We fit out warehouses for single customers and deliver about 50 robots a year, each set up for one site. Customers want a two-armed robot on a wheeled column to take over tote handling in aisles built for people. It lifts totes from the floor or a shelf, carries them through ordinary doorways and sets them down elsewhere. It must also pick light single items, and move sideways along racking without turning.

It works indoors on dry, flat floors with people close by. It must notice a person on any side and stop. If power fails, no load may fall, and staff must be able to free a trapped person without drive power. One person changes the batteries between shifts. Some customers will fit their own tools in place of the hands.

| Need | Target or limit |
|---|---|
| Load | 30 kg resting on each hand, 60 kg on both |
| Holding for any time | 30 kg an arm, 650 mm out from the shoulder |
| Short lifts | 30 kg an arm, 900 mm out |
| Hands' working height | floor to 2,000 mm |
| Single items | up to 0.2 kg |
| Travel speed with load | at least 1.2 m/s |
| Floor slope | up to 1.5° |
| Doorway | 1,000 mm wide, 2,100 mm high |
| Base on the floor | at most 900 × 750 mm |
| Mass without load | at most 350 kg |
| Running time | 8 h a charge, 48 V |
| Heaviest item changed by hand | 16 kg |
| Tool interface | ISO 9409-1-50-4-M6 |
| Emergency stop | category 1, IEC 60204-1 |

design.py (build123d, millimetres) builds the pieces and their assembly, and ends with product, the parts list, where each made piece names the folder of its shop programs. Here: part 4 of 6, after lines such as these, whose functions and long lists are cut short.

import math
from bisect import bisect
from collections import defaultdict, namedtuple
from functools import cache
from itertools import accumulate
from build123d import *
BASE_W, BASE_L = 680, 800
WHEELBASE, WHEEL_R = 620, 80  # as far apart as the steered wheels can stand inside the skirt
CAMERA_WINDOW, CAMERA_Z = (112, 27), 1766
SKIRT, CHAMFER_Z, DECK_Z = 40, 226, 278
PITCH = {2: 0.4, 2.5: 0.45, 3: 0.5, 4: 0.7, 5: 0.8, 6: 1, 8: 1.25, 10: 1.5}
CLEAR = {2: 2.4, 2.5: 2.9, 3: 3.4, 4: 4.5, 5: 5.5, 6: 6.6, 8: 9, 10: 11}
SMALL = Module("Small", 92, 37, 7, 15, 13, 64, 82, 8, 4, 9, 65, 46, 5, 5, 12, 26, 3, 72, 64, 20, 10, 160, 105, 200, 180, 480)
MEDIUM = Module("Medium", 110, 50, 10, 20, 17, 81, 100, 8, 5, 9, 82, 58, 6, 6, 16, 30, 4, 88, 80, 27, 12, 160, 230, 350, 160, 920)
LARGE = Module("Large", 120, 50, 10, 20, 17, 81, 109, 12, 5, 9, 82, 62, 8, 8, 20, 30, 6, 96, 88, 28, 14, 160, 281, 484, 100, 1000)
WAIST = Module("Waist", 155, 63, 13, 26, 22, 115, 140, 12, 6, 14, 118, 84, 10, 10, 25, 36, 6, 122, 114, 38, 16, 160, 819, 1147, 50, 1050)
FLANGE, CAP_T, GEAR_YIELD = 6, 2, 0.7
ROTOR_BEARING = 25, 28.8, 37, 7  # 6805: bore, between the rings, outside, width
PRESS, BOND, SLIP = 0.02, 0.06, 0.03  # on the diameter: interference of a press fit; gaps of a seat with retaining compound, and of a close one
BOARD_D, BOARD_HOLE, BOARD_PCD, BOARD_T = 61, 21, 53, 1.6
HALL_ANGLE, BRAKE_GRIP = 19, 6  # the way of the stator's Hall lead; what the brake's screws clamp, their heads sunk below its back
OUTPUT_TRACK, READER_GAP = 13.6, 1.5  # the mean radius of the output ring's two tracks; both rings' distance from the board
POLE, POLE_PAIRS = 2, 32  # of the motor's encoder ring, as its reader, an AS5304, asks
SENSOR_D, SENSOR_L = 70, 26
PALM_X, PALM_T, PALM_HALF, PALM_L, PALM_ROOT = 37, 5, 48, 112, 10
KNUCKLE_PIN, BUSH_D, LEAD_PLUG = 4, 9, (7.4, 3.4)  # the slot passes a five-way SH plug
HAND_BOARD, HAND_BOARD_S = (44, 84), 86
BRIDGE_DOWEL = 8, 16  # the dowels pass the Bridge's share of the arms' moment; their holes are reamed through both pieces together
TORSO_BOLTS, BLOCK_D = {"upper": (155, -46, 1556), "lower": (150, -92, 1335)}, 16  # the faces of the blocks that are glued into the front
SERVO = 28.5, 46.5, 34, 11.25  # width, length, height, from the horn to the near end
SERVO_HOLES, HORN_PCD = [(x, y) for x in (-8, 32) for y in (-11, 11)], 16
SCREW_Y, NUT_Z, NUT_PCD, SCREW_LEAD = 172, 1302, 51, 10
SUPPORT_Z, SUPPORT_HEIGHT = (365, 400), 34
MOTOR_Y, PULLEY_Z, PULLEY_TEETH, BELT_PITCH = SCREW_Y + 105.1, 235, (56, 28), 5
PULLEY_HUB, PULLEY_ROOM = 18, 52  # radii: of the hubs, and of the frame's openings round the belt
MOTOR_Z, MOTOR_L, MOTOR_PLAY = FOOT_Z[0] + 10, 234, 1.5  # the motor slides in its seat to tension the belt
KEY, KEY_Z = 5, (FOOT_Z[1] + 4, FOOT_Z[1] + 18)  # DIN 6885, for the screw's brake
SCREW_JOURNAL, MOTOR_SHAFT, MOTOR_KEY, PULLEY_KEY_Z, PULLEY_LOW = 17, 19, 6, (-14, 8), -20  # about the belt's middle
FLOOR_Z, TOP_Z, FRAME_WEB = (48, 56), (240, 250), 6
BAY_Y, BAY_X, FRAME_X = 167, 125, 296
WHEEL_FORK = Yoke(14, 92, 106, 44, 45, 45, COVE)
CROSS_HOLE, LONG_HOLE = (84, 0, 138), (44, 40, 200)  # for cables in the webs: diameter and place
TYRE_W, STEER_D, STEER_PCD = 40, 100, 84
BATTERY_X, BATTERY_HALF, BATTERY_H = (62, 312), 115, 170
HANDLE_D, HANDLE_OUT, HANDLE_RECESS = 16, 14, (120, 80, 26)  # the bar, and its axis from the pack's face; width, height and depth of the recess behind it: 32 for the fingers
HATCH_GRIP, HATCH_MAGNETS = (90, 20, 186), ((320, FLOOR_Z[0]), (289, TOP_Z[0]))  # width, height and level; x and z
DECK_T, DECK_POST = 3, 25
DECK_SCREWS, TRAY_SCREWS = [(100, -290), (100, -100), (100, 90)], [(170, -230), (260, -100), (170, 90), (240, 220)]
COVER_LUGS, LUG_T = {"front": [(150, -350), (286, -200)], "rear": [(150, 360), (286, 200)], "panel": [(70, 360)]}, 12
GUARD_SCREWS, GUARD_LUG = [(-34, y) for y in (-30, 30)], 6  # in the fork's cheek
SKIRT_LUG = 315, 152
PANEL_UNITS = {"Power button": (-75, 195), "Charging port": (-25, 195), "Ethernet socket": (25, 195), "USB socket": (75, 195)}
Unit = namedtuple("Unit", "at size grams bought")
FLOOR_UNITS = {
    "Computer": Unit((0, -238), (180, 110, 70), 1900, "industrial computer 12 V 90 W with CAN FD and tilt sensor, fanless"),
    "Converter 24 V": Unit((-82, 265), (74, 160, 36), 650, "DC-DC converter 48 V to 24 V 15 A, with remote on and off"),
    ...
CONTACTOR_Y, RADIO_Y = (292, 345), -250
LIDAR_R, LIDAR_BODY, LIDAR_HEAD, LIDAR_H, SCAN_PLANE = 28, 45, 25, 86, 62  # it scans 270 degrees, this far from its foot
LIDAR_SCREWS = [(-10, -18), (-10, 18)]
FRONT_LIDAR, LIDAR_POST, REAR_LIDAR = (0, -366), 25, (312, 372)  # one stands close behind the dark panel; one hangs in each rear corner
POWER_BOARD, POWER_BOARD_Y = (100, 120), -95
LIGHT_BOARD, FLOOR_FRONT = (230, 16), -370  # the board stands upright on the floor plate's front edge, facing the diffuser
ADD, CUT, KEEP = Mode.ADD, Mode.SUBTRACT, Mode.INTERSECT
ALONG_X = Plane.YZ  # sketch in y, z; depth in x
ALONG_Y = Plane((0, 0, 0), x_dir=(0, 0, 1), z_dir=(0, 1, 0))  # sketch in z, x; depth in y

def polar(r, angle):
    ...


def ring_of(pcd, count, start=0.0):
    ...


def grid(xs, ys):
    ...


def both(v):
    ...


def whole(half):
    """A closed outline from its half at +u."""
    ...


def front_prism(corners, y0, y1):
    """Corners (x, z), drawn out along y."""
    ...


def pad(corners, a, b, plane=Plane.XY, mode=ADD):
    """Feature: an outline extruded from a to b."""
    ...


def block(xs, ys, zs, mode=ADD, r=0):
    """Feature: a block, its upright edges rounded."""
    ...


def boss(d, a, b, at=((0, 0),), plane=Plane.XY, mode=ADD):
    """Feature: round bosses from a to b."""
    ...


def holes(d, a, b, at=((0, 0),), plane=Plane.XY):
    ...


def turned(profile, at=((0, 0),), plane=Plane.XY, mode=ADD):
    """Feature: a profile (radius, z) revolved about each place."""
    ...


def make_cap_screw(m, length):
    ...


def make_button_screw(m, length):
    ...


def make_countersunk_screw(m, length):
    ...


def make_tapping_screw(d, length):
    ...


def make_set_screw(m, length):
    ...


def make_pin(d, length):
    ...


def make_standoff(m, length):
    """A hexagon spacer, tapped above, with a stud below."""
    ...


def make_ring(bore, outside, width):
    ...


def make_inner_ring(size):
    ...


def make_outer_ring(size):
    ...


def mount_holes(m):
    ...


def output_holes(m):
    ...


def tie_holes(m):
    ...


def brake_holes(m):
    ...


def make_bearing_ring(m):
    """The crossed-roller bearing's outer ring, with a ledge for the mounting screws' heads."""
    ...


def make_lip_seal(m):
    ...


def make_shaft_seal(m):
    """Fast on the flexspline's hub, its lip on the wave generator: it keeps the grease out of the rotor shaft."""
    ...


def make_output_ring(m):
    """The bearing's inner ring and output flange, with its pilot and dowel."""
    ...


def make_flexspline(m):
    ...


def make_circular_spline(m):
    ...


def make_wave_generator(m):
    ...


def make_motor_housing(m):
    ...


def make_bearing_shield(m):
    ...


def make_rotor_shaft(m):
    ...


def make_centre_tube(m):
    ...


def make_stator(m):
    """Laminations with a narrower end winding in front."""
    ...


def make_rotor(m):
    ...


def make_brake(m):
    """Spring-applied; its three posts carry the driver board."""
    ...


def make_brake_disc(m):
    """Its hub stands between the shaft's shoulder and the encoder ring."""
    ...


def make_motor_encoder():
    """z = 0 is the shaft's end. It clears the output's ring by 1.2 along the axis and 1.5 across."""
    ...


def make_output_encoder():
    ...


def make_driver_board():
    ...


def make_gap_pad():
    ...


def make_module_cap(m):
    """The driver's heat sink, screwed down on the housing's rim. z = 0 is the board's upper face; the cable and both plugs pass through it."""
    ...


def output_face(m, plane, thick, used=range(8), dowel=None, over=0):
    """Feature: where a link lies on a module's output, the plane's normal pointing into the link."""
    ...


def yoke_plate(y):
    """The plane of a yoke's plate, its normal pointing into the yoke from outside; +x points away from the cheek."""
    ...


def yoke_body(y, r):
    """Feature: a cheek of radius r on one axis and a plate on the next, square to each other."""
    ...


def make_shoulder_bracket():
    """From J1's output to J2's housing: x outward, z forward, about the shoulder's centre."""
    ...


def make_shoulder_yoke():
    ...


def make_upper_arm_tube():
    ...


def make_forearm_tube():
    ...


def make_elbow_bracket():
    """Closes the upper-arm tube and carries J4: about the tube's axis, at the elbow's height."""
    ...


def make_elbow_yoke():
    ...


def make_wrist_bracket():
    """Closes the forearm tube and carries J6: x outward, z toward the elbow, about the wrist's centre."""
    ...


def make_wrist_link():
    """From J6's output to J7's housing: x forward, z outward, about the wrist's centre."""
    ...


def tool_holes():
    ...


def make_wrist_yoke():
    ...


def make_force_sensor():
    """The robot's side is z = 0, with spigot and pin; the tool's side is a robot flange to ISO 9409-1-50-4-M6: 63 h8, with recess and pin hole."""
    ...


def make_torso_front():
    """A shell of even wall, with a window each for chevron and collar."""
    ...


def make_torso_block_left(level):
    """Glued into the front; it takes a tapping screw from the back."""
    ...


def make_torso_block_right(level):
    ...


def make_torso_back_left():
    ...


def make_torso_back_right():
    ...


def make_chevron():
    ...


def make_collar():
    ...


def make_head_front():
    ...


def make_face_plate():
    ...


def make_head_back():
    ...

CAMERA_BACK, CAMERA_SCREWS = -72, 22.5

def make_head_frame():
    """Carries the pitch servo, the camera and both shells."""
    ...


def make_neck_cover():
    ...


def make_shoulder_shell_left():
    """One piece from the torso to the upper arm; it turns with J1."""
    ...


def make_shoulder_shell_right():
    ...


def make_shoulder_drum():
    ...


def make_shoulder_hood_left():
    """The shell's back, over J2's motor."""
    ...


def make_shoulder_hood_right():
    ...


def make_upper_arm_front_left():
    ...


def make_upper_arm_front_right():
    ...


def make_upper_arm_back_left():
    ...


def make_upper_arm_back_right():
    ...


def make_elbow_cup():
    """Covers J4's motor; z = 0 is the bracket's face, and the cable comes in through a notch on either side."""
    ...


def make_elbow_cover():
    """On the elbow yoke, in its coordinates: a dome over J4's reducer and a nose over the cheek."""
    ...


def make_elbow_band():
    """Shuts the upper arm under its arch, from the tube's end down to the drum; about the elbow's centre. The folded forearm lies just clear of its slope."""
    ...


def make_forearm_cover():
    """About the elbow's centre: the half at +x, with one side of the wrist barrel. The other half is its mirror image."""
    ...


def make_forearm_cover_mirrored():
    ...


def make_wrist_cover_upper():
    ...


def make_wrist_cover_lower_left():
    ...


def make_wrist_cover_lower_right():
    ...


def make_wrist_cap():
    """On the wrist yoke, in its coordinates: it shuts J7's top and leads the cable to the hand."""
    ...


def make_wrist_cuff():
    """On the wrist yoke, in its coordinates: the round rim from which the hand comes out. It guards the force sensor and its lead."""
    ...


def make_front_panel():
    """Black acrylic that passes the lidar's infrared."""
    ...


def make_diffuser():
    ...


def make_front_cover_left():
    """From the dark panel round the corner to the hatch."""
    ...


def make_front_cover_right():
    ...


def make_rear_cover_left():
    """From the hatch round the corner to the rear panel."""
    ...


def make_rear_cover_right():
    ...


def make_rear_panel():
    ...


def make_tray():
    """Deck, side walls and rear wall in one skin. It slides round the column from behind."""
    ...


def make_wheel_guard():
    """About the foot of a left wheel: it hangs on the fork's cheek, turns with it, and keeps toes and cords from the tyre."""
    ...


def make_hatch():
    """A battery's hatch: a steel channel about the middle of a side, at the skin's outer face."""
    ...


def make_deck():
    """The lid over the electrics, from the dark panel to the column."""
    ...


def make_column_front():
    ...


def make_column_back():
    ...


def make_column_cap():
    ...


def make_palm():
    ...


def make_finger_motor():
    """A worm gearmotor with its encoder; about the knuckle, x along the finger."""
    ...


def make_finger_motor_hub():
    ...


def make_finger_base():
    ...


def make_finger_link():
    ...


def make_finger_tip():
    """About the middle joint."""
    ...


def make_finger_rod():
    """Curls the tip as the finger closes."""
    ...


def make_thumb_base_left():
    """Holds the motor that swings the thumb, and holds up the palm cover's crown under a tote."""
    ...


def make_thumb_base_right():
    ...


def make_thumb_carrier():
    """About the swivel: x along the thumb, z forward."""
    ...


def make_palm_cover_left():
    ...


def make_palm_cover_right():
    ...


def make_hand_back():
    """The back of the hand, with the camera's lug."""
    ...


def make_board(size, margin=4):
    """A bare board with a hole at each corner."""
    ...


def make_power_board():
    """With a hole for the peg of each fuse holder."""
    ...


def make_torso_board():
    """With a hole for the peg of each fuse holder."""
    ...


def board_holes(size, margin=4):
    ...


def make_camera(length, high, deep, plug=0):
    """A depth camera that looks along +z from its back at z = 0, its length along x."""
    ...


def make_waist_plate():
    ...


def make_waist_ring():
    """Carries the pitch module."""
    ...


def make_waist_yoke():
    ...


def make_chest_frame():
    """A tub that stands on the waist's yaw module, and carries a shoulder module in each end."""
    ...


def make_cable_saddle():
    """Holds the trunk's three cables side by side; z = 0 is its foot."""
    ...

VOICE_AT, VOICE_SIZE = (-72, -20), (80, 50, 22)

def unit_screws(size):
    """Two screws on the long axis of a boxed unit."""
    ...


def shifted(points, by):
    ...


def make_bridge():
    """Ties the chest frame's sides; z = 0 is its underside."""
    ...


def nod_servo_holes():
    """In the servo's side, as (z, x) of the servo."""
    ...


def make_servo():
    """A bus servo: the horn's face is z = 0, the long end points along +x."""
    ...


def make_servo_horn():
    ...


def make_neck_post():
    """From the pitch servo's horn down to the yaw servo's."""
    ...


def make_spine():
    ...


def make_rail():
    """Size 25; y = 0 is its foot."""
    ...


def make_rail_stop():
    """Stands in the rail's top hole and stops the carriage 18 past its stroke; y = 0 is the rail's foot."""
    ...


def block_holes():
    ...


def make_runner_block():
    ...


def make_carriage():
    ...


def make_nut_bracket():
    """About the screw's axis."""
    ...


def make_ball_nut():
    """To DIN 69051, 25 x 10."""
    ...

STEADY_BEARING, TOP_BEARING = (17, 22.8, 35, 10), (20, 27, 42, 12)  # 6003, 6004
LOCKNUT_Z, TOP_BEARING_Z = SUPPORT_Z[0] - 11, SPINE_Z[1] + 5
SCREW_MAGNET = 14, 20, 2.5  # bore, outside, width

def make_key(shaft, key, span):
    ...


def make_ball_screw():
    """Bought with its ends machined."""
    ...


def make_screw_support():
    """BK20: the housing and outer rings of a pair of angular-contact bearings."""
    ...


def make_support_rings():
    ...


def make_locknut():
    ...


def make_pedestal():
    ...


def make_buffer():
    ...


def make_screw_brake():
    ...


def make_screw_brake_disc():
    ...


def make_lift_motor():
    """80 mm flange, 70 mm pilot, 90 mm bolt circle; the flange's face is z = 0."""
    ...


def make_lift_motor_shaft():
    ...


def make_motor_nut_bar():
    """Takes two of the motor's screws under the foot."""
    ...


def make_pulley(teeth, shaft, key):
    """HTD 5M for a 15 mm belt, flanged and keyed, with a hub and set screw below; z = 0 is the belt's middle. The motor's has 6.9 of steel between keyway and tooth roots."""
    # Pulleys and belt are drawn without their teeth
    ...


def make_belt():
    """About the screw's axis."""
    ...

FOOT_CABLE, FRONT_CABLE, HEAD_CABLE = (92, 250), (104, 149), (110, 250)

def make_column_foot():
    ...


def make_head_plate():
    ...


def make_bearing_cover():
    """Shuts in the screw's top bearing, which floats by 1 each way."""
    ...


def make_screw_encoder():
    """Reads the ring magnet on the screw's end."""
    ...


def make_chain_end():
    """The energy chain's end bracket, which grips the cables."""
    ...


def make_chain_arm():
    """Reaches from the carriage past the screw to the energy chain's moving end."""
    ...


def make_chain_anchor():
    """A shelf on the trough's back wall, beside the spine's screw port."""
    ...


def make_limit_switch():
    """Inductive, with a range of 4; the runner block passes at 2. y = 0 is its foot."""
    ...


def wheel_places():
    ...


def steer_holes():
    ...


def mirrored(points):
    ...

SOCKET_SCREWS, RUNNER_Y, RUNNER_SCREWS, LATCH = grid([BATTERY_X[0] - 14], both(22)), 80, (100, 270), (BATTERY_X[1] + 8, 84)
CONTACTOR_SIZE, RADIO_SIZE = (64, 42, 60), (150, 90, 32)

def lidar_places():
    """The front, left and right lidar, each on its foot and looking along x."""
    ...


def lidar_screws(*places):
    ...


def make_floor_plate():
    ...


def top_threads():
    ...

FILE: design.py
@cache
def make_top_plate():
    with BuildPart() as plate:
        pad(whole([(FRAME_X, -362, 30), (FRAME_X, 326, 10), (330, 338, 8), (330, 390, 44), (276, 390, 8), (258, 372, 10)]), *TOP_Z)  # with an ear for each rear lidar
        for at in wheel_places():
            holes(CLEAR[6], *TOP_Z, shifted(steer_holes(), at))
        holes(28, *TOP_Z, [FRONT_CABLE])  # this and the next are wider than the foot's, so no cable lies on a cut edge
        holes(48, *TOP_Z, grid(both(FOOT_CABLE[0]), FOOT_CABLE[1:]))
        block(both(62), (-160, 60), TOP_Z, CUT, r=14)
        block(both(PULLEY_ROOM), (SCREW_Y - PULLEY_ROOM, MOTOR_Y + 46), TOP_Z, CUT, r=14)
        holes(CLEAR[4], *TOP_Z, shifted(unit_screws(RADIO_SIZE), (0, RADIO_Y)) + lidar_screws(*lidar_places()[1:]) + mirrored([p for run in COVER_LUGS.values() for p in run]))
        for m, at in top_threads().items():
            holes(m, *TOP_Z, at)
    return plate.part


@cache
def make_cross_web():
    """Flat, with y up; the notch passes the belt and the cables."""
    low, high = FLOOR_Z[1], TOP_Z[0]
    with BuildPart() as web:
        pad(whole([(FRAME_X - 6, low), (FRAME_X - 6, high), (PULLEY_ROOM, high), (PULLEY_ROOM, 190, 12)]), *both(FRAME_WEB / 2))
        holes(CROSS_HOLE[0], *both(FRAME_WEB / 2), [CROSS_HOLE[1:]])
    return web.part


LONG_WEB = 155


@cache
def make_long_web():
    with BuildPart() as web:
        block((0, LONG_WEB), (FLOOR_Z[1], TOP_Z[0]), both(FRAME_WEB / 2))
        holes(LONG_HOLE[0], *both(FRAME_WEB / 2), [LONG_HOLE[1:]])
    return web.part


FORK_SCREWS = 0, 2, 4, 6


@cache
def make_wheel_fork():
    y = WHEEL_FORK
    with BuildPart() as fork:
        yoke_body(y, 52)
        output_face(LARGE, Plane.XY, y.cheek, FORK_SCREWS)
        output_face(MEDIUM, yoke_plate(y), y.far - y.near, FORK_SCREWS)
        holes(16, -y.cove, y.cheek, [(y.near - 10, 0)])
        holes(5, 0, y.cheek, GUARD_SCREWS)
    return fork.part


def flange_of(m, deep):
    """Feature: a bought drive's flange at z = 0, with the pilot, dowel and threads of a module's output."""
    p = m.pilot / 2 - 0.02
    turned([(8, 3), (p - 0.5, 3), (p, 2.5), (p, 0), (m.out / 2, 0), (m.out / 2, -deep), (8, -deep)])
    boss(m.dowel - 0.02, 0, 4, [(-m.out_pcd / 2, 0)])
    holes(m.out_bolt, m.grip - m.out_length - 3, 0, output_holes(m))


@cache
def make_hub_stator():
    """The hub motor's fixed side, with its brake; the wheel lies toward -z."""
    with BuildPart() as stator:
        flange_of(LARGE, 17)
        turned([(0, -17), (48, -17), (48, -78), (0, -78)])
    return stator.part


@cache
def make_hub_rotor():
    middle = -WHEEL_FORK.centre
    with BuildPart() as rotor:
        turned([(42, -12), (55, -12, -3), (55, middle + TYRE_W / 2), (62, middle + TYRE_W / 2), (62, middle - TYRE_W / 2), (55, middle - TYRE_W / 2), (55, -96, -5), (0, -96), (0, -78.2), (48.2, -78.2), (48.2, -16.8), (42, -16.8)])
    return rotor.part


@cache
def make_tyre():
    middle = -WHEEL_FORK.centre
    with BuildPart() as tyre:
        turned([(62, middle - TYRE_W / 2), (WHEEL_R, middle - TYRE_W / 2, -6), (WHEEL_R, middle + TYRE_W / 2, -6), (62, middle + TYRE_W / 2)])
    return tyre.part


STEER_FACE = WHEEL_R + WHEEL_FORK.far


@cache
def make_steering_actuator():
    """Its output face is z = 0, its foot toward -z."""
    foot, r = STEER_FACE - TOP_Z[0], MEDIUM.out / 2
    with BuildPart() as case:
        turned([(r + 0.1, -3), (STEER_D / 2, -3, -3), (STEER_D / 2, foot), (8, foot), (8, -18.1), (r + 0.1, -18.1)])
        holes(6, foot, foot + 14, steer_holes())
    return case.part


@cache
def make_steering_output():
    with BuildPart() as output:
        flange_of(MEDIUM, 18)
    return output.part


# ================================================================ electrics
@cache
def make_unit(size):
    """A boxed unit that stands on z = 0, with cooling grooves and two threads in its foot."""
    w, d, h = size
    with BuildPart() as unit:
        block(both(w / 2), both(d / 2), (0, h), r=3)
        for k in range(-2, 3):
            block((k * w / 6 - 1.5, k * w / 6 + 1.5), both(d / 2), (h - 4, h), CUT)
        holes(4, 0, 10, unit_screws(size))
    return unit.part


@cache
def make_contactor():
    w, d, h = CONTACTOR_SIZE
    with BuildPart() as contactor:
        block(both(w / 2), both(d / 2), (0, 12), r=8)
        boss(d - 2, 12, h - 10)
        boss(8, h - 10, h, grid(both(11), [0]))
        holes(4, 0, 10, unit_screws(CONTACTOR_SIZE))
    return contactor.part


@cache
def make_lidar():
    r = LIDAR_R
    with BuildPart() as lidar:
        pad([(-r, -r, 14), (r, -r, r - 1e-9), (r, r, r - 1e-9), (-r, r, 14)], 0, LIDAR_BODY)
        turned([(0, LIDAR_BODY), (LIDAR_HEAD - 3, LIDAR_BODY), (LIDAR_HEAD, LIDAR_H - 8), (LIDAR_HEAD, LIDAR_H, -2), (0, LIDAR_H)])
        holes(4, 0, 10, LIDAR_SCREWS)
    return lidar.part


RUNNER_T, RUNNER_W = 5, 24
BLADE_Y, BLADE_T, BLADE_Z, SOCKET_TOP = 9, 3, (78, 94), FLOOR_Z[1] + 48


@cache
def make_battery():
    """The left one, with a handle, the tab of its latch screw, and a keel that the runners guide onto the socket."""
    (x0, x1), low, (wide, high, deep) = BATTERY_X, FLOOR_Z[1] + RUNNER_T, HANDLE_RECESS
    middle, bar, r = low + BATTERY_H / 2, x1 + HANDLE_OUT, HANDLE_D / 2 + 1
    with BuildPart() as pack:
        pad([(u, v, 6) for u, v in ((-BATTERY_HALF, low), (BATTERY_HALF, low), (BATTERY_HALF, low + BATTERY_H), (-BATTERY_HALF, low + BATTERY_H))], x0, x1, ALONG_X)
        pad(whole([(wide / 2, middle + v, 12) for v in both(high / 2)]), x1 - deep, x1, ALONG_X, CUT)
        boss(HANDLE_D, *both(wide / 2), [(middle, bar)], ALONG_Y)
        for s in both(1):
            pad([(middle - r, x1), (middle + r, x1), (middle + r, bar + r, r - 1e-9), (middle - r, bar + r, r - 1e-9)], s * wide / 2, s * (wide / 2 + 10), ALONG_Y)
        block((x1 - 2, x1 + 15), [LATCH[1] + v for v in both(14)], (FLOOR_Z[1], low + 3))
        keel = RUNNER_Y - RUNNER_W / 2 - 0.4
        pad([(x0 + 6, 8 - keel), (x0 + 30, -keel), (x1 - 2, -keel), (x1 - 2, keel), (x0 + 30, keel), (x0 + 6, keel - 8)], low - 4, low)
        holes(CLEAR[6], FLOOR_Z[1], low + 3, [LATCH])
        block((x0, x0 + 6), both(18.2), (BLADE_Z[0] - 2.2, BLADE_Z[1] + 2.2), CUT)
        for y in both(BLADE_Y):
            block((x0, x0 + 20), (y - BLADE_T / 2, y + BLADE_T / 2), BLADE_Z, CUT)
    return pack.part


@cache
def make_battery_blade():
    """One pole of the socket, with its terminal on top."""
    x, (low, high) = BATTERY_X[0], BLADE_Z
    with BuildPart() as blade:
        add(front_prism([(x - 18, low), (x + 18, low, 3), (x + 18, high, 3), (x - 8, high), (x - 8, SOCKET_TOP), (x - 18, SOCKET_TOP)], *both(BLADE_T / 2)))
    return blade.part


@cache
def make_battery_socket():
    x, low = BATTERY_X[0], FLOOR_Z[1]
    with BuildPart() as socket:
        block((x - 26, x - 2), both(30), (low, SOCKET_TOP), r=2)
        block((x - 2, x + 4), both(18), (BLADE_Z[0] - 2, BLADE_Z[1] + 2))
        add([Pos(0, y) * make_battery_blade() for y in both(BLADE_Y)], mode=CUT)
        holes(4, low, low + 10, SOCKET_SCREWS)
    return socket.part


@cache
def make_battery_runner():
    with BuildPart() as runner:
        block((BATTERY_X[0] + 10, BATTERY_X[1] - 10), both(RUNNER_W / 2), (0, RUNNER_T), r=8)
        holes(5, 0, RUNNER_T, grid(RUNNER_SCREWS, [0]))
    return runner.part


@cache
def make_grommet(hole, wall, bore):
    """About the middle of the wall."""
    lip = hole / 2 + (2 if hole > 20 else 1)
    half = [(hole / 2, wall / 2), (lip, wall / 2), (lip, wall / 2 + 2, -0.9), (bore / 2, wall / 2 + 2, -0.9)]
    with BuildPart() as grommet:
        turned([*half, *((p[0], -p[1], *p[2:]) for p in reversed(half))])
    return grommet.part


@cache
def make_magnet():
    with BuildPart() as magnet:
        boss(10, 0, 3)
    return magnet.part


@cache
def make_panel_unit(head, high):
    """For a 22 mm hole; the panel's face is z = 0."""
    with BuildPart() as unit:
        boss(22, -14, 0)
        boss(19, -36, -14)
        turned([(0, 0), (14, 0), (14, 2), (0, 2)] if head < 30 else [(0, 0), (14, 0), (14, high - 12), (head / 2, high - 12), (head / 2, high, 6), (0, high)])
        if head < 30:
            boss(head, 2, high)
    return unit.part


@cache
def make_panel_nut():
    with BuildPart() as nut:
        pad([polar(15.5, 60 * k) for k in range(6)], 0, 4)
        holes(22, 0, 4)
    return nut.part


# ================================================================ pieces: how each is built, and what it is
SILVER, DARK, GREY, BLACK = "#c9cdd3 paint", "#484645 paint", "#6d6b69 paint", "black plastic"
ANODISED, BRIGHT, STEEL = "black anodised aluminium", "aluminium", "blackened steel"
AL61, AL75, SHEET, S235 = "aluminium 6061-T6", "aluminium 7075-T6", "aluminium 5052-H32", "mild steel S235"
SHAPES, PIECES = {}, {}


def made(name, material, finish, make, *sizes, threads=None):
    SHAPES[name] = lambda: make(*sizes)
    PIECES[name] = {"folder": name.lower().replace(" ", "_"), "material": material, "finish": finish, **({"threads": threads} if threads else {})}


def bought(name, what, make, *sizes, **facts):
    SHAPES[name] = lambda: make(*sizes)
    PIECES[name] = {"bought": what, **facts}
    return name


def female(m, points, a, b, plane=Plane.XY, pitch=None, male=False):
    return [{"male": male, "d": m, "pitch": pitch or PITCH[m], "from": list(plane.from_local_coords((*p, a))), "to": list(plane.from_local_coords((*p, b)))} for p in points]


def output_threads(m):
    return female(m.out_bolt, output_holes(m), 0, m.grip - m.out_length - 3)


def cap(m, length):
    return bought(f"Cap screw M{m}x{length}", f"ISO4762 M{m}x{length}", make_cap_screw, m, length)


def button(m, length):
    return bought(f"Button screw M{m}x{length}", f"ISO7380 M{m}x{length}", make_button_screw, m, length)


def countersunk(m, length):
    return bought(f"Countersunk screw M{m}x{length}", f"ISO10642 M{m}x{length}", make_countersunk_screw, m, length)


def tapping(d, length):
    return bought(f"Tapping screw {d}x{length}", f"TAPPING {d}x{length}", make_tapping_screw, d, length)


def grommet(hole, wall, bore):
    return bought(f"Grommet {hole}x{wall}", f"rubber grommet for a {hole} mm hole in a {wall} mm wall, bore {bore}", make_grommet, hole, wall, bore, material="rubber", finish="black rubber")


def standoff(m, length):
    return bought(f"Standoff M{m}x{length}", f"hexagon standoff M{m} x {length}, male-female", make_standoff, m, length, material="steel", finish="zinc steel",
                  threads=female(m, [(0, 0)], length, length - min(length - 0.5, 2.5 * m)) + female(m, [(0, 0)], 0, -2 * m, male=True))


for size, number in ((ROTOR_BEARING, 6805), (STEADY_BEARING, 6003), (TOP_BEARING, 6004)):
    bought(f"Bearing {number} inner", f"BEARING {number}", make_inner_ring, size)
    bought(f"Bearing {number} outer", f"BEARING {number}", make_outer_ring, size)

for m, frame_size, gear_grams, motor_grams, brake_grams, brake_nm in ((SMALL, 25, 1100, 290, 170, 1.5), (MEDIUM, 32, 2050, 600, 300, 3), (LARGE, 32, 2300, 750, 420, 5), (WAIST, 45, 5100, 1730, 800, 8)):
    gear = f"strain wave reducer size {frame_size}, {m.ratio}:1, {m.d} mm, hollow, with sealed crossed-roller bearing"
    motor = f"frameless motor 48 V {m.watts} W {m.rated / m.ratio / GEAR_YIELD:.2f} N m, {m.stator} x {m.stack} mm, with Hall sensors"
    brake = f"spring-applied brake 24 V {brake_nm} N m"
    bought(f"{m.name} bearing ring", gear, make_bearing_ring, m, material="steel", finish=STEEL, grams=round(0.32 * gear_grams))
    bought(f"{m.name} lip seal", gear, make_lip_seal, m, material="rubber NBR", finish="black rubber", grams=4)
    bought(f"{m.name} shaft seal", gear, make_shaft_seal, m, material="rubber FKM", finish="black rubber", grams=2)
    bought(f"{m.name} output ring", gear, make_output_ring, m, material="steel", finish="steel", grams=round(0.26 * gear_grams), threads=output_threads(m))
    bought(f"{m.name} flexspline", gear, make_flexspline, m, material="steel", finish="steel", grams=round(0.05 * gear_grams))
    bought(f"{m.name} circular spline", gear, make_circular_spline, m, material="steel", finish=STEEL, grams=round(0.27 * gear_grams))
    bought(f"{m.name} wave generator", gear, make_wave_generator, m, material="steel", finish="steel", grams=round(0.1 * gear_grams))
    bought(f"{m.name} stator", motor, make_stator, m, material="steel", finish="copper", grams=round(0.75 * motor_grams))
    bought(f"{m.name} rotor", motor, make_rotor, m, material="steel", finish="steel", grams=round(0.25 * motor_grams))
    bought(f"{m.name} brake", brake, make_brake, m, material="steel", finish=STEEL, grams=brake_grams, threads=female(3, ring_of(BOARD_PCD, 3), -m.board, 9.5 - m.board))
    bought(f"{m.name} brake disc", brake, make_brake_disc, m, material="steel", finish="steel", grams=round(0.15 * brake_grams))
    made(f"{m.name} motor housing", AL61, ANODISED, make_motor_housing, m)
    made(f"{m.name} bearing shield", AL61, BRIGHT, make_bearing_shield, m)
    made(f"{m.name} rotor shaft", "steel C45", STEEL, make_rotor_shaft, m)
    made(f"{m.name} centre tube", AL61, BRIGHT, make_centre_tube, m)
    made(f"{m.name} module cap", AL61, ANODISED, make_module_cap, m)
bought("Gap pad", "thermal gap pad 1 mm, 6 W/mK, self-adhesive, die-cut", make_gap_pad, material="silicone", finish="grey rubber", grams=1)
bought("Motor encoder ring", f"magnetic encoder ring 46 mm on its hub, one axial track of {POLE_PAIRS} pairs of {POLE} mm poles", make_motor_encoder, material="steel", finish=STEEL, grams=14)
bought("Output encoder ring", "magnetic nonius encoder ring 32 mm, 32 pairs of 1.5 mm poles, 18 bit absolute", make_output_encoder, material="steel", finish=STEEL, grams=4)
made("Driver board", "FR4", "green", make_driver_board)

for name, make in (("Shoulder bracket", make_shoulder_bracket), ("Shoulder yoke", make_shoulder_yoke), ("Elbow bracket", make_elbow_bracket), ("Elbow yoke", make_elbow_yoke), ("Wrist bracket", make_wrist_bracket),
                   ("Wrist link", make_wrist_link), ("Wrist yoke", make_wrist_yoke), ("Waist plate", make_waist_plate), ("Waist ring", make_waist_ring), ("Waist yoke", make_waist_yoke), ("Chest frame", make_chest_frame)):
    made(name, AL75, ANODISED, make)
for name, make in (("Upper arm tube", make_upper_arm_tube), ("Forearm tube", make_forearm_tube), ("Palm", make_palm), ("Neck post", make_neck_post), ("Carriage", make_carriage), ("Nut bracket", make_nut_bracket),
                   ("Pedestal", make_pedestal), ("Column foot", make_column_foot), ("Head plate", make_head_plate), ("Chain arm", make_chain_arm), ("Wheel fork", make_wheel_fork)):
    made(name, AL61, ANODISED, make)
made("Torso front", "ABS", SILVER, make_torso_front)
for level in TORSO_BOLTS:
    made(f"Torso block {level} left", "PA12", "#2e2d2c plastic", make_torso_block_left, level)
    made(f"Torso block {level} right", "PA12", "#2e2d2c plastic", make_torso_block_right, level)
made("Tray", "ABS", SILVER, make_tray)
for name, make in (("Torso back left", make_torso_back_left), ("Torso back right", make_torso_back_right), ("Head front", make_head_front), ("Head back", make_head_back),
                   ("Upper arm front left", make_upper_arm_front_left), ("Upper arm front right", make_upper_arm_front_right), ("Upper arm back left", make_upper_arm_back_left),
                   ("Upper arm back right", make_upper_arm_back_right), ("Forearm cover", make_forearm_cover), ("Forearm cover mirrored", make_forearm_cover_mirrored), ("Hand back", make_hand_back),
                   ("Wrist cap", make_wrist_cap), ("Wrist cuff", make_wrist_cuff),
                   ("Front cover left", make_front_cover_left), ("Front cover right", make_front_cover_right),
                   ("Rear cover left", make_rear_cover_left), ("Rear cover right", make_rear_cover_right), ("Rear panel", make_rear_panel)):
    made(name, "PA12", SILVER, make)
for name, make in (("Chevron", make_chevron), ("Collar", make_collar), ("Face plate", make_face_plate), ("Shoulder shell left", make_shoulder_shell_left), ("Shoulder shell right", make_shoulder_shell_right),
                   ("Shoulder hood left", make_shoulder_hood_left), ("Shoulder hood right", make_shoulder_hood_right), ("Shoulder drum", make_shoulder_drum),
                   ("Elbow band", make_elbow_band), ("Elbow cup", make_elbow_cup), ("Elbow cover", make_elbow_cover), ("Wrist cover upper", make_wrist_cover_upper),
                   ("Wrist cover lower left", make_wrist_cover_lower_left), ("Wrist cover lower right", make_wrist_cover_lower_right)):
    made(name, "PA12", DARK, make)
for name, make in (("Head frame", make_head_frame), ("Finger base", make_finger_base), ("Finger link", make_finger_link), ("Finger tip", make_finger_tip), ("Thumb base left", make_thumb_base_left),
                   ("Thumb base right", make_thumb_base_right), ("Thumb carrier", make_thumb_carrier), ("Palm cover left", make_palm_cover_left), ("Palm cover right", make_palm_cover_right), ("Chain anchor", make_chain_anchor),
                   ("Wheel guard", make_wheel_guard)):
    made(name, "PA12", "#2e2d2c plastic", make)
for name, make in (("Floor plate", make_floor_plate), ("Top plate", make_top_plate), ("Cross web", make_cross_web), ("Long web", make_long_web)):
    made(name, S235, "black paint", make)
for name, make in (("Column front", make_column_front), ("Column back", make_column_back), ("Deck", make_deck)):
    made(name, SHEET, GREY, make)
made("Power board", "FR4", "green", make_power_board)
made("Torso board", "FR4", "green", make_torso_board)
for name, size in (("Hand board", HAND_BOARD), ("Light board", LIGHT_BOARD)):
    made(name, "FR4", "green", make_board, size)
made("Neck cover", "PA12", GREY, make_neck_cover)
made("Column cap", "PA12", GREY, make_column_cap)
made("Spine", "aluminium 6063-T6", "#85878c paint", make_spine)
made("Hatch", "steel DC01", SILVER, make_hatch)
made("Motor nut bar", S235, "zinc steel", make_motor_nut_bar)
made("Bearing cover", SHEET, BRIGHT, make_bearing_cover)
made("Bridge", SHEET, BRIGHT, make_bridge)
made("Finger rod", "stainless steel 304", "stainless steel", make_finger_rod)
made("Front panel", "acrylic", "#747270 plastic", make_front_panel)
made("Diffuser", "acrylic", "#b5dcff plastic", make_diffuser)
made("Battery runner", "acetal (POM)", "white plastic", make_battery_runner)

HUB, STEERING = "geared hub servo motor 48 V 400 W, 15:1, 160 mm polyurethane tyre, with parking brake 8 N m, release input that opens it and shorts the motor, encoder and CAN driver", "steering actuator 48 V 200 W, 80:1, hollow, with sealed crossed-roller bearing, absolute encoder and CAN driver"
BALL_SCREW, SUPPORT, LIFT_MOTOR = "ball screw 25 x 10, ends machined, with flange nut", "screw support BK20 with paired angular-contact bearings", "servo motor 48 V 750 W 2.4 N m, with brake and multi-turn encoder"
SCREW_BRAKE, SERVO_NAME, FINGER_MOTOR = "spring-applied brake 24 V 6 N m", "CAN bus servo 12 V, 4 N m stall", "servo motor 12 V 1.5 W with self-locking worm gear 1000:1, encoder and hollow output"
bought("Hub stator", HUB, make_hub_stator, material="steel", finish=STEEL, grams=2600, threads=output_threads(LARGE))
bought("Hub rotor", HUB, make_hub_rotor, material="aluminium", finish=ANODISED, grams=1300)
bought("Tyre", HUB, make_tyre, material="TPU", finish="black rubber", grams=380)
bought("Steering actuator", STEERING, make_steering_actuator, material="aluminium", finish=ANODISED, grams=1500, threads=female(6, steer_holes(), STEER_FACE - TOP_Z[0], STEER_FACE - TOP_Z[0] + 14))
bought("Steering output", STEERING, make_steering_output, material="steel", finish="steel", grams=450, threads=output_threads(MEDIUM))
bought("Rail", "profile rail size 25 x 1200", make_rail, material="steel", finish=STEEL, grams=3850)
bought("Rail stop", "end stop for profile rail size 25, steel with polyurethane pad", make_rail_stop, material="steel", finish=STEEL, grams=50)
for name, shaft, key, span in (("Brake key", SCREW_JOURNAL, KEY, KEY_Z), ("Screw key", SCREW_JOURNAL, KEY, PULLEY_KEY_Z), ("Motor key", MOTOR_SHAFT, MOTOR_KEY, PULLEY_KEY_Z)):
    bought(name, f"parallel key DIN 6885 A {key} x {key} x {span[1] - span[0]}", make_key, shaft, key, span, material="steel", finish="steel")
bought("End washer", "shaft end washer 28 x 4, bore 6.6", make_ring, CLEAR[6], 28, 4, material="steel", finish=STEEL)
bought("Screw encoder", "magnetic encoder 5 V, absolute, hollow, without contact", make_screw_encoder, material="aluminium", finish=BLACK, grams=45)
bought("Encoder magnet", "diametric ring magnet 20 x 14 x 2.5 for a magnetic encoder", make_ring, *SCREW_MAGNET, material="steel", finish="nickel", grams=2)
bought("Chain end", "end bracket with strain relief for an energy chain 28 x 14, R75", make_chain_end, material="PA6-GF30", finish=BLACK, grams=25)
bought("Runner block", "ball runner block size 25", make_runner_block, material="steel", finish=STEEL, grams=510, threads=female(6, block_holes(), -40, -30, ALONG_Y))
bought("Ball screw", BALL_SCREW, make_ball_screw, material="steel", finish="steel", grams=4700, threads=female(20, [(0, 0)], LOCKNUT_Z - 2, SUPPORT_Z[0], pitch=1, male=True) + female(6, [(0, 0)], PULLEY_Z + PULLEY_LOW, PULLEY_Z + PULLEY_LOW + 14))
bought("Ball nut", BALL_SCREW, make_ball_nut, material="steel", finish="steel", grams=560)
bought("Screw support", SUPPORT, make_screw_support, material="steel", finish=STEEL, grams=1100)
bought("Support rings", SUPPORT, make_support_rings, material="steel", finish="steel", grams=100)
bought("Locknut", "precision locknut M20x1", make_locknut, material="steel", finish=STEEL, grams=40, threads=female(20, [(0, 0)], LOCKNUT_Z, SUPPORT_Z[0], pitch=1))
bought("Buffer", "hollow rubber buffer 68 x 80", make_buffer, material="rubber", finish="#6a6866 rubber", grams=230)
bought("Screw brake", SCREW_BRAKE, make_screw_brake, material="steel", finish=STEEL, grams=620)
bought("Screw brake disc", SCREW_BRAKE, make_screw_brake_disc, material="steel", finish="steel", grams=80)
bought("Lift motor", LIFT_MOTOR, make_lift_motor, material="aluminium", finish=ANODISED, grams=3790)
bought("Lift motor shaft", LIFT_MOTOR, make_lift_motor_shaft, material="steel", finish="steel", grams=210, threads=female(6, [(0, 0)], PULLEY_Z + PULLEY_LOW - MOTOR_Z, PULLEY_Z + PULLEY_LOW - MOTOR_Z + 14))
for name, teeth, shaft, key in (("Screw pulley", PULLEY_TEETH[0], SCREW_JOURNAL, KEY), ("Motor pulley", PULLEY_TEETH[1], MOTOR_SHAFT, MOTOR_KEY)):
    bought(name, f"timing pulley HTD 5M, {teeth} teeth, bore {shaft} with keyway", make_pulley, teeth, shaft, key, material="steel", finish=STEEL, threads=female(4, [(0, -15)], shaft / 2, PULLEY_HUB, ALONG_X))
bought("Belt", "timing belt HTD 425-5M-15", make_belt, material="rubber", finish="black rubber", grams=26)
bought("Set screw M4x6", "ISO4026 M4x6", make_set_screw, 4, 6)
bought("Limit switch", "inductive limit switch 24 V", make_limit_switch, material="ABS", finish="yellow plastic", grams=15)
bought("Neck servo", SERVO_NAME, make_servo, material="aluminium", finish=BLACK, grams=76,
       threads=female(2.5, SERVO_HOLES, -2 - SERVO[2], 3 - SERVO[2]) + female(2.5, nod_servo_holes(), SERVO[0] / 2, SERVO[0] / 2 - 5, ALONG_Y))
bought("Servo horn", SERVO_NAME, make_servo_horn, material="aluminium", finish=BRIGHT, grams=6, threads=female(2, ring_of(HORN_PCD, 4, 45), 0, -1.9))
bought("Finger motor", FINGER_MOTOR, make_finger_motor, material="steel", finish="steel", grams=18)
bought("Finger motor hub", FINGER_MOTOR, make_finger_motor_hub, material="brass", finish="brass", grams=1.4)
for name, d, length, where in (("Knuckle pin", KNUCKLE_PIN, 18, "all along"), ("Joint pin", 2, 18, "at one end"), ("Rod pin", 2, 10, "at one end")):
    bought(name, f"steel pin {d} x {length}, knurled {where}", make_pin, d, length, material="steel", finish="steel")
for m in (2.5, 4):
    bought(f"Insert M{m}", f"INSERT M{m}x4", make_ring, m, m + 1, -4)
for d, length in ((6, 16), BRIDGE_DOWEL, (10, 30)):
    bought(f"Dowel pin {d}x{length}", f"ISO8734 {d}x{length}", make_pin, d, length)
bought("Cable saddle", "cable saddle 24 x 8 with rubber lining, for two M4 screws", make_cable_saddle, material="PA6", finish=BLACK)
bought("Cable bush", "nylon cable bush 9 x 5, bore 8", make_ring, BUSH_D - 1, BUSH_D - BOND, PALM_T, material="PA6", finish=BLACK)

bought("Force sensor", "six-axis force sensor 48 V, 1000 N, 80 N m, hollow, with bus terminator and a 3 A fused outlet", make_force_sensor, material="aluminium", finish=ANODISED, grams=260, threads=female(6, tool_holes(), 0, 11) + female(6, tool_holes(), SENSOR_L, SENSOR_L - 11))
for name, sizes, what, grams in (("Head camera", (CAMERA_WINDOW[0] - 1, CAMERA_WINDOW[1] - 1, 25), "depth camera 5 V USB 3", 110), ("Hand camera left", (90, 25, 25, -1), "stereo camera 12 V with processor, single-pair Ethernet and plug", 75),
                                 ("Hand camera right", (90, 25, 25, 1), "stereo camera 12 V with processor, single-pair Ethernet and plug, turned", 75)):
    bought(name, what, make_camera, *sizes, material="aluminium", finish="#242322 plastic", grams=grams, threads=female(3, grid(both(CAMERA_SCREWS), [0]), 0, 6))
for name, unit in (*FLOOR_UNITS.items(), ("Radio", Unit(None, RADIO_SIZE, 480, "router 12 V with Wi-Fi, 5G, Bluetooth and gigabit switch")), ("Voice module", Unit(None, VOICE_SIZE, 90, "microphone array with speaker, processor, USB 3 port and single-pair Ethernet, 12 V"))):
    bought(name, unit.bought, make_unit, unit.size, material="aluminium", finish="#3a3d42 paint", grams=unit.grams, threads=female(4, unit_screws(unit.size), 0, 10))
bought("Contactor", "DC contactor 100 A with mirror contact, coil 24 V", make_contactor, material="PA6", finish=BLACK, grams=190, threads=female(4, unit_screws(CONTACTOR_SIZE), 0, 10))
bought("Lidar", "safety lidar 24 V, 270 degrees, 4 m, with switched fields, two stop outputs and Ethernet", make_lidar, material="aluminium", finish=BLACK, grams=300, threads=female(4, LIDAR_SCREWS, 0, 10))
bought("Battery", "lithium battery pack 48 V 30 Ah with protection circuit, thermistor and current limit for parallel use", make_battery, material="aluminium", finish="#30343a paint", grams=14000)
SOCKET = "blind-mate battery socket 48 V 80 A, its blades floating by 1 mm"
bought("Battery blade", SOCKET, make_battery_blade, material="copper", finish="copper", grams=18)
bought("Battery socket", SOCKET, make_battery_socket, material="PA6", finish=BLACK, grams=70, threads=female(4, SOCKET_SCREWS, FLOOR_Z[1], FLOOR_Z[1] + 10))
bought("Magnet", "MAGNET 10x3", make_magnet)
for name, what, head, high, finish in (("Power button", "latching power button 22 mm", 18, 3.5, "steel"), ("Charging port", "charging socket 22 mm, 58 V 20 A", 22, 4, BLACK), ("Ethernet socket", "panel socket 22 mm, gigabit Ethernet", 22, 4, BLACK),
                                       ("USB socket", "panel socket 22 mm, two USB 3.0", 22, 4, BLACK), ("Stop button", "emergency stop switch 22 mm, two break contacts", 40, 28, "red plastic"), ("Fisheye camera", "fisheye camera 22 mm, 5 V USB", 16, 8, BLACK),
                                       ("Reset button", "push button switch 22 mm, one make contact", 18, 3.5, "blue plastic"), *((f"{what} release button", "hold-to-run push button switch 22 mm, flush, two make contacts, 24 V 6 A", 18, 3.5, "yellow plastic") for what in ("Arm", "Base", "Lift"))):
    bought(name, what, make_panel_unit, head, high, material="PA6", finish=finish, grams=35, threads=female(22, [(0, 0)], 0, -14, pitch=1, male=True))
bought("Panel nut", "panel nut M22x1", make_panel_nut, material="brass", finish="nickel", threads=female(22, [(0, 0)], 0, 4, pitch=1))


# ================================================================ where each copy goes, in the order of assembly
AT, BODIES = defaultdict(list), defaultdict(list, base=[])
JOINS, JOINTS, COUPLES, LOOPS, DRIVES, TOOLS, CABLES, WHEELS = [], [], [], [], [], [], [], []
X, Y, Z = Vector(1, 0, 0), Vector(0, 1, 0), Vector(0, 0, 1)
FLIP = Rot(180, 0, 0)
SIDES = (1, "left"), (-1, "right")


def handed(v, side):
    v = Vector(v)
    return Vector(side * v.X, v.Y, v.Z)


def frame(origin, z, x, side=1):
    return Plane(handed(origin, side), x_dir=handed(x, side), z_dir=handed(z, side)).location


def point(at, *local):
    return (at * Pos(*local)).position


def way(at, *local):
    return point(at, *(local or (0, 0, 1))) - at.position


def rounded(v):
    return [round(c, 4) + 0.0 for c in v]


class Steps(list):
    """A run of assembly steps, on the robot or on the bench."""

    def add(self, copies, side=None, travel=None, **more):
        names = []
        for piece, at, body in copies:
            AT[piece].append(at)
            names.append(f"{piece}-{len(AT[piece])}")
            BODIES[body].append(names[-1])
        self.append({"put": names, **({"from": rounded(side), "travel": travel} if side is not None else {}), **more})
        return names

    def put(self, piece, at, body, side=None, travel=40, **joins):
        name, = self.add([(piece, at, body)], side, travel)
        JOINS.extend([name, other, kind] for kind, others in joins.items() for other in ([others] if isinstance(others, str) else others))
        return name

    def screw(self, piece, at, points, z, body, up=1):
        """Screws whose heads lie at z of the frame `at`, on its upper (1) or lower (-1) side."""
        places = [at * Pos(*p, z) * (FLIP if up < 0 else Pos()) for p in points]
        return self.add([(piece, place, body) for place in places], way(at) * up, float(piece.rpartition("x")[2]) + 2)

    def fit(self, group, name, side, travel):
        self.extend(step for step in group if "group" in step)
        self.append({"group": name, "steps": [step for step in group if "group" not in step]})
        self.append({"put": [f"@{name}"], "from": rounded(side), "travel": travel})


def hinge(name, on, moves, at, axis, span=None, **more):
    JOINTS.append({"name": name, "type": "hinge", "on": on, "moves": moves, "at": rounded(at), "axis": rounded(axis), **({"range": list(span)} if span else {}), **more})


def drive(joint, by, rated, peak, speed, brake):
    DRIVES.append({"joint": joint, "by": list(by), "rated": rated, "peak": peak, "speed": speed, "brake": brake})


def bearing(steps, number, at, inner, outer, side, travel):
    return steps.add([(f"Bearing {number} inner", at, inner), (f"Bearing {number} outer", at, outer)], side, travel)


Fitted = namedtuple("Fitted", "m at case out")


def joint_module(steps, name, m, at, case, out, axis, span, turned_round=False, **more):
    """Builds a module on the bench, and bolts it into its link. Turned round, its housing belongs to the moving link."""
    rotor, bench, spindle, z, n = f"{name} rotor", Steps(), Steps(), way(at), m.name
    housing = bench.put(f"{n} motor housing", at, case)
    rear = bearing(bench, 6805, at * Pos(0, 0, -m.wall - 7), rotor, case, z, m.stack + 20)
    stator = bench.put(f"{n} stator", at, case, z, m.stack + 12, glue=housing)
    shaft = spindle.put(f"{n} rotor shaft", at, rotor)
    magnets = spindle.put(f"{n} rotor", at, rotor, -z, m.stack + m.brake + 12, glue=shaft)
    front = bearing(spindle, 6805, at * Pos(0, 0, -m.gear - 8), rotor, case, z, m.spline + 10)
    bench.fit(spindle, f"{name} spindle", z, m.length - m.gear)
    bench.put(f"{n} bearing shield", at, case, z, m.spline + 10, glue=front[1])
    parts = (("wave generator", rotor), ("flexspline", out), ("output ring", out), ("circular spline", case), ("bearing ring", case), ("lip seal", case), ("shaft seal", out))
    cam, cup, output, *_ = bench.add([(f"{n} {part}", at, body) for part, body in parts], z, m.spline + 4)
    bench.screw(cap(4, m.gear - m.ledge + 5), at, tie_holes(m), -m.ledge, case)
    tube = bench.put(f"{n} centre tube", at, out, z, m.length, glue=output)
    _, disc = bench.add([(f"{n} brake", at, case), (f"{n} brake disc", at, rotor)], -z, m.brake + 15)
    bench.screw(cap(3, 2 * BRAKE_GRIP), at, brake_holes(m), -m.back - BRAKE_GRIP, case, -1)
    bench.put("Motor encoder ring", at * Pos(0, 0, -m.back - m.brake), rotor, -z, 16, glue=shaft)
    bench.put("Output encoder ring", at * Pos(0, 0, READER_GAP - m.board), out, -z, 14, glue=tube)
    bench.put("Driver board", at * Pos(0, 0, -m.board) * FLIP, case, -z, 10)
    lid, over = Steps(), at * Pos(0, 0, -m.board - BOARD_T) * FLIP
    lid.put("Gap pad", over, case, z, 6, glue=lid.put(f"{n} module cap", over, case))
    bench.fit(lid, f"{name} cap", -z, 8)
    bench.screw(button(3, 16), at, ring_of(BOARD_PCD, 3), -m.length, case, -1)
    JOINS.extend([[rear[1], housing, "glue"], [rear[0], shaft, "press"], [front[0], shaft, "press"], [cam, shaft, "glue"], [disc, shaft, "glue"]])
    steps.fit(bench, f"{name} module", z, m.length - m.seat + 4)
    steps.screw(cap(m.bolt, m.seat - m.ledge + m.bite), at, mount_holes(m), -m.ledge, case)
    hinge(name, *((out, case) if turned_round else (case, out)), at.position, axis, span, **more)
    hinge(rotor, case, rotor, at.position, axis)
    COUPLES.append({"follows": rotor, "drive": name, "ratio": m.ratio if turned_round else -m.ratio, "between": [cam, cup], "unit": True})
    drive(name, (stator, magnets), m.rated, m.peak, m.speed, True)
    return Fitted(m, at, case, out)


def bolt_output(steps, m, at, body, used=range(8)):
    steps.screw(cap(m.out_bolt, m.out_length), at, [output_holes(m)[k] for k in used], m.grip, body)


def mount_board(steps, name, size, at, body):
    steps.add([(standoff(3, 6), at * Pos(*p), body) for p in board_holes(size)], way(at), 8)
    steps.put(name, at * Pos(0, 0, 6), body, way(at), 10)
    steps.screw(cap(3, 6), at, board_holes(size), 6 + BOARD_T, body)


def mount_unit(steps, name, size, at, body, plate, side, travel):
    steps.put(name, at, body, side, travel)
    steps.screw(cap(4, 16), at, unit_screws(size), -plate, body, -1)


def panel_units(steps, units, y):
    for name, (x, z) in units.items():
        at = frame((x, y, z), Y, X)
        steps.put(name, at, "base", Y, 40)
        steps.put("Panel nut", at * Pos(0, 0, -7), "base", -Y, 36)


# ---------------------------------------------------------------- base
LIGHT_AT = frame((0, FLOOR_FRONT, sum(FLOOR_Z) / 2), -Y, -X)


def wheel_name(x, y):
    return f"{'front' if y < 0 else 'rear'} {'left' if x > 0 else 'right'}"


def fork_frame(x, y):
    return frame((abs(x) - WHEEL_FORK.centre, y, WHEEL_R), -X, Z, math.copysign(1, x))


def build_wheel(steps, x, y):
    name, at, bench = wheel_name(x, y), fork_frame(x, y), Steps()
    fork, wheel, top = f"{name} fork", f"{name} wheel", at * yoke_plate(WHEEL_FORK).location
    bench.put("Wheel fork", at, fork)
    steering = bench.add([("Steering actuator", top, "base"), ("Steering output", top, fork)], Z, 10)
    bolt_output(bench, MEDIUM, top, fork, FORK_SCREWS)
    stator, rotor, tyre = bench.add([("Hub stator", at, fork), ("Hub rotor", at, wheel), ("Tyre", at, wheel)], -way(at), 100)
    bolt_output(bench, LARGE, at, fork, FORK_SCREWS)
    bench.put("Wheel guard", Pos(x, y) * Rot(0, 0, 0 if x > 0 else 180), fork, -Z, 50)
    bench.screw(cap(5, 16), at, GUARD_SCREWS, WHEEL_FORK.cheek + GUARD_LUG, fork)
    steps.fit(bench, f"{name} wheel module", Y * math.copysign(1, y), 200)
    steps.screw(cap(6, 20), Pos(x, y), steer_holes(), TOP_Z[1], "base")
    hinge(f"{name} steer", "base", fork, (x, y, STEER_FACE), Z, (-135, 135))
    hinge(wheel, fork, wheel, (x, y, WHEEL_R), X)
    drive(f"{name} steer", steering, 50, 100, 180, False)
    drive(wheel, (stator, rotor), 20, 55, round(math.degrees(1500 / WHEEL_R)), True)
    WHEELS.append([wheel, tyre])


def build_base(steps):
    here, floor_at = Pos(), lambda x, y: Pos(x, y, FLOOR_Z[1])
    floor = steps.put("Floor plate", here, "base")
    webs = [steps.put("Cross web", frame((0, s * (BAY_Y + FRAME_WEB / 2), 0), -Y, X), "base", Z, 20, weld=floor) for s in both(1)]
    for k, end in enumerate(both(1)):
        for s in both(1):
            at = frame((s * (BAY_X + FRAME_WEB / 2), end * (BAY_Y + FRAME_WEB), 0), X * end, Y * end)
            webs.append(steps.put("Long web", at, "base", Y * end, 20, weld=[floor, webs[k]]))
    top = steps.put("Top plate", here, "base", Z, 20, weld=webs)
    for web, (d, u, v) in (("Cross web", CROSS_HOLE), ("Long web", LONG_HOLE)):
        for at in AT[web]:
            steps.put(grommet(d, FRAME_WEB, d - 4), at * Pos(u, v), "base", way(at), 12)
    for name, unit in FLOOR_UNITS.items():
        mount_unit(steps, name, unit.size, floor_at(*unit.at), "base", FLOOR_Z[1] - FLOOR_Z[0], Y * math.copysign(1, unit.at[1]), 240)
    for y in CONTACTOR_Y:
        mount_unit(steps, "Contactor", CONTACTOR_SIZE, floor_at(0, y), "base", FLOOR_Z[1] - FLOOR_Z[0], Y, 140)
    bench, (front, *corners) = Steps(), (place.location for place in lidar_places())
    bench.put("Lidar", front, "base")
    bench.add([(standoff(4, LIDAR_POST), front * Pos(*p) * FLIP, "base") for p in LIDAR_SCREWS], -Z, 10)
    steps.fit(bench, "front lidar", -Y, 80)
    steps.screw(cap(4, 16), front, LIDAR_SCREWS, FLOOR_Z[0] - FLOOR_Z[1] - LIDAR_POST, "base", -1)
    mount_unit(steps, "Radio", RADIO_SIZE, Pos(0, RADIO_Y, TOP_Z[0]) * FLIP, "base", TOP_Z[1] - TOP_Z[0], -Y, 160)
    mount_board(steps, "Power board", POWER_BOARD, floor_at(0, POWER_BOARD_Y), "base")
    mount_board(steps, "Light board", LIGHT_BOARD, LIGHT_AT, "base")
    for side, _ in SIDES:
        half = Rot(0, 0, 90 - 90 * side)
        steps.add([("Battery socket", half, "base"), *(("Battery blade", half * Pos(0, y), "base") for y in both(BLADE_Y))], X * side, 300)
        steps.screw(cap(4, 16), half, SOCKET_SCREWS, FLOOR_Z[0], "base", -1)
        for y in both(RUNNER_Y):
            bench, at = Steps(), half * floor_at(0, y)
            runner = bench.put("Battery runner", at, "base")
            for x in RUNNER_SCREWS:
                bench.put("Insert M4", at * Pos(x, 0) * FLIP, "base", -Z, 6, press=runner)
            steps.fit(bench, runner.lower(), X * side, 270)
            steps.screw(cap(4, 12), half, grid(RUNNER_SCREWS, [y]), FLOOR_Z[0], "base", -1)
    for x, y in wheel_places():  # until now the frame lies on its side, so that a driver reaches its underside
        build_wheel(steps, x, y)
    for at in corners:
        steps.put("Lidar", at, "base", way(at, 1, 0, 0), 60)
        steps.screw(cap(4, 16), at, LIDAR_SCREWS, TOP_Z[0] - TOP_Z[1], "base", -1)
    return floor, top


def build_base_covers(steps, plates):
    here = Pos()
    covers = []
    for side, hand in SIDES:
        half = Rot(0, 0, 90 - 90 * side)
        magnets = [steps.put("Magnet", half * Pos(x, y, z) * FLIP, "base", -Z, 4, glue=plate) for (x, z), plate in zip(HATCH_MAGNETS, plates) for y in both(100)]
        steps.put("Battery", half, "base", X * side, 280)
        steps.screw(cap(6, 16), half, [LATCH], FLOOR_Z[1] + RUNNER_T + 3, "base")
        for end, way in (("front", -1), ("rear", 1)):
            covers.append(steps.put(f"{end.capitalize()} cover {hand}", here, "base", Vector(side, way).normalized(), 140))
            steps.screw(tapping(4.2, 19), here, [(side * x, y) for x, y in COVER_LUGS[end]], TOP_Z[1], "base")
            steps.screw(tapping(4.2, 19), here, [(side * SKIRT_LUG[0], way * SKIRT_LUG[1])], FLOOR_Z[0], "base", -1)
        steps.put("Hatch", half * Pos(BASE_W / 2, 0), "base", X * side, 70, magnet=magnets)
    bench = Steps()
    bench.put("Rear panel", here, "base")
    panel_units(bench, PANEL_UNITS, BASE_L / 2)
    steps.fit(bench, "rear panel", Y, 60)
    steps.screw(tapping(4.2, 19), here, mirrored(COVER_LUGS["panel"]), TOP_Z[1], "base")
    # Diffuser and front panel are taped, not glued, and come off with both front covers
    steps.put("Diffuser", here, "base", -Y, 10, glue=covers[::2])
    steps.put("Front panel", here, "base", Vector(0, -1, 0.62).normalized(), 90, glue=covers[::2])
    posts = mirrored(DECK_SCREWS + TRAY_SCREWS)
    steps.add([(standoff(4, DECK_POST), Pos(*p, TOP_Z[1]), "base") for p in posts], Z, 10)
    steps.add([("Tray", here, "base")], path=[[0, 0, 45], [0, 780, 0]])
    steps.put("Deck", Pos(0, 0, DECK_Z - DECK_T / 2), "base", Z, 20)
    steps.screw(button(4, 10), here, posts, DECK_Z, "base")
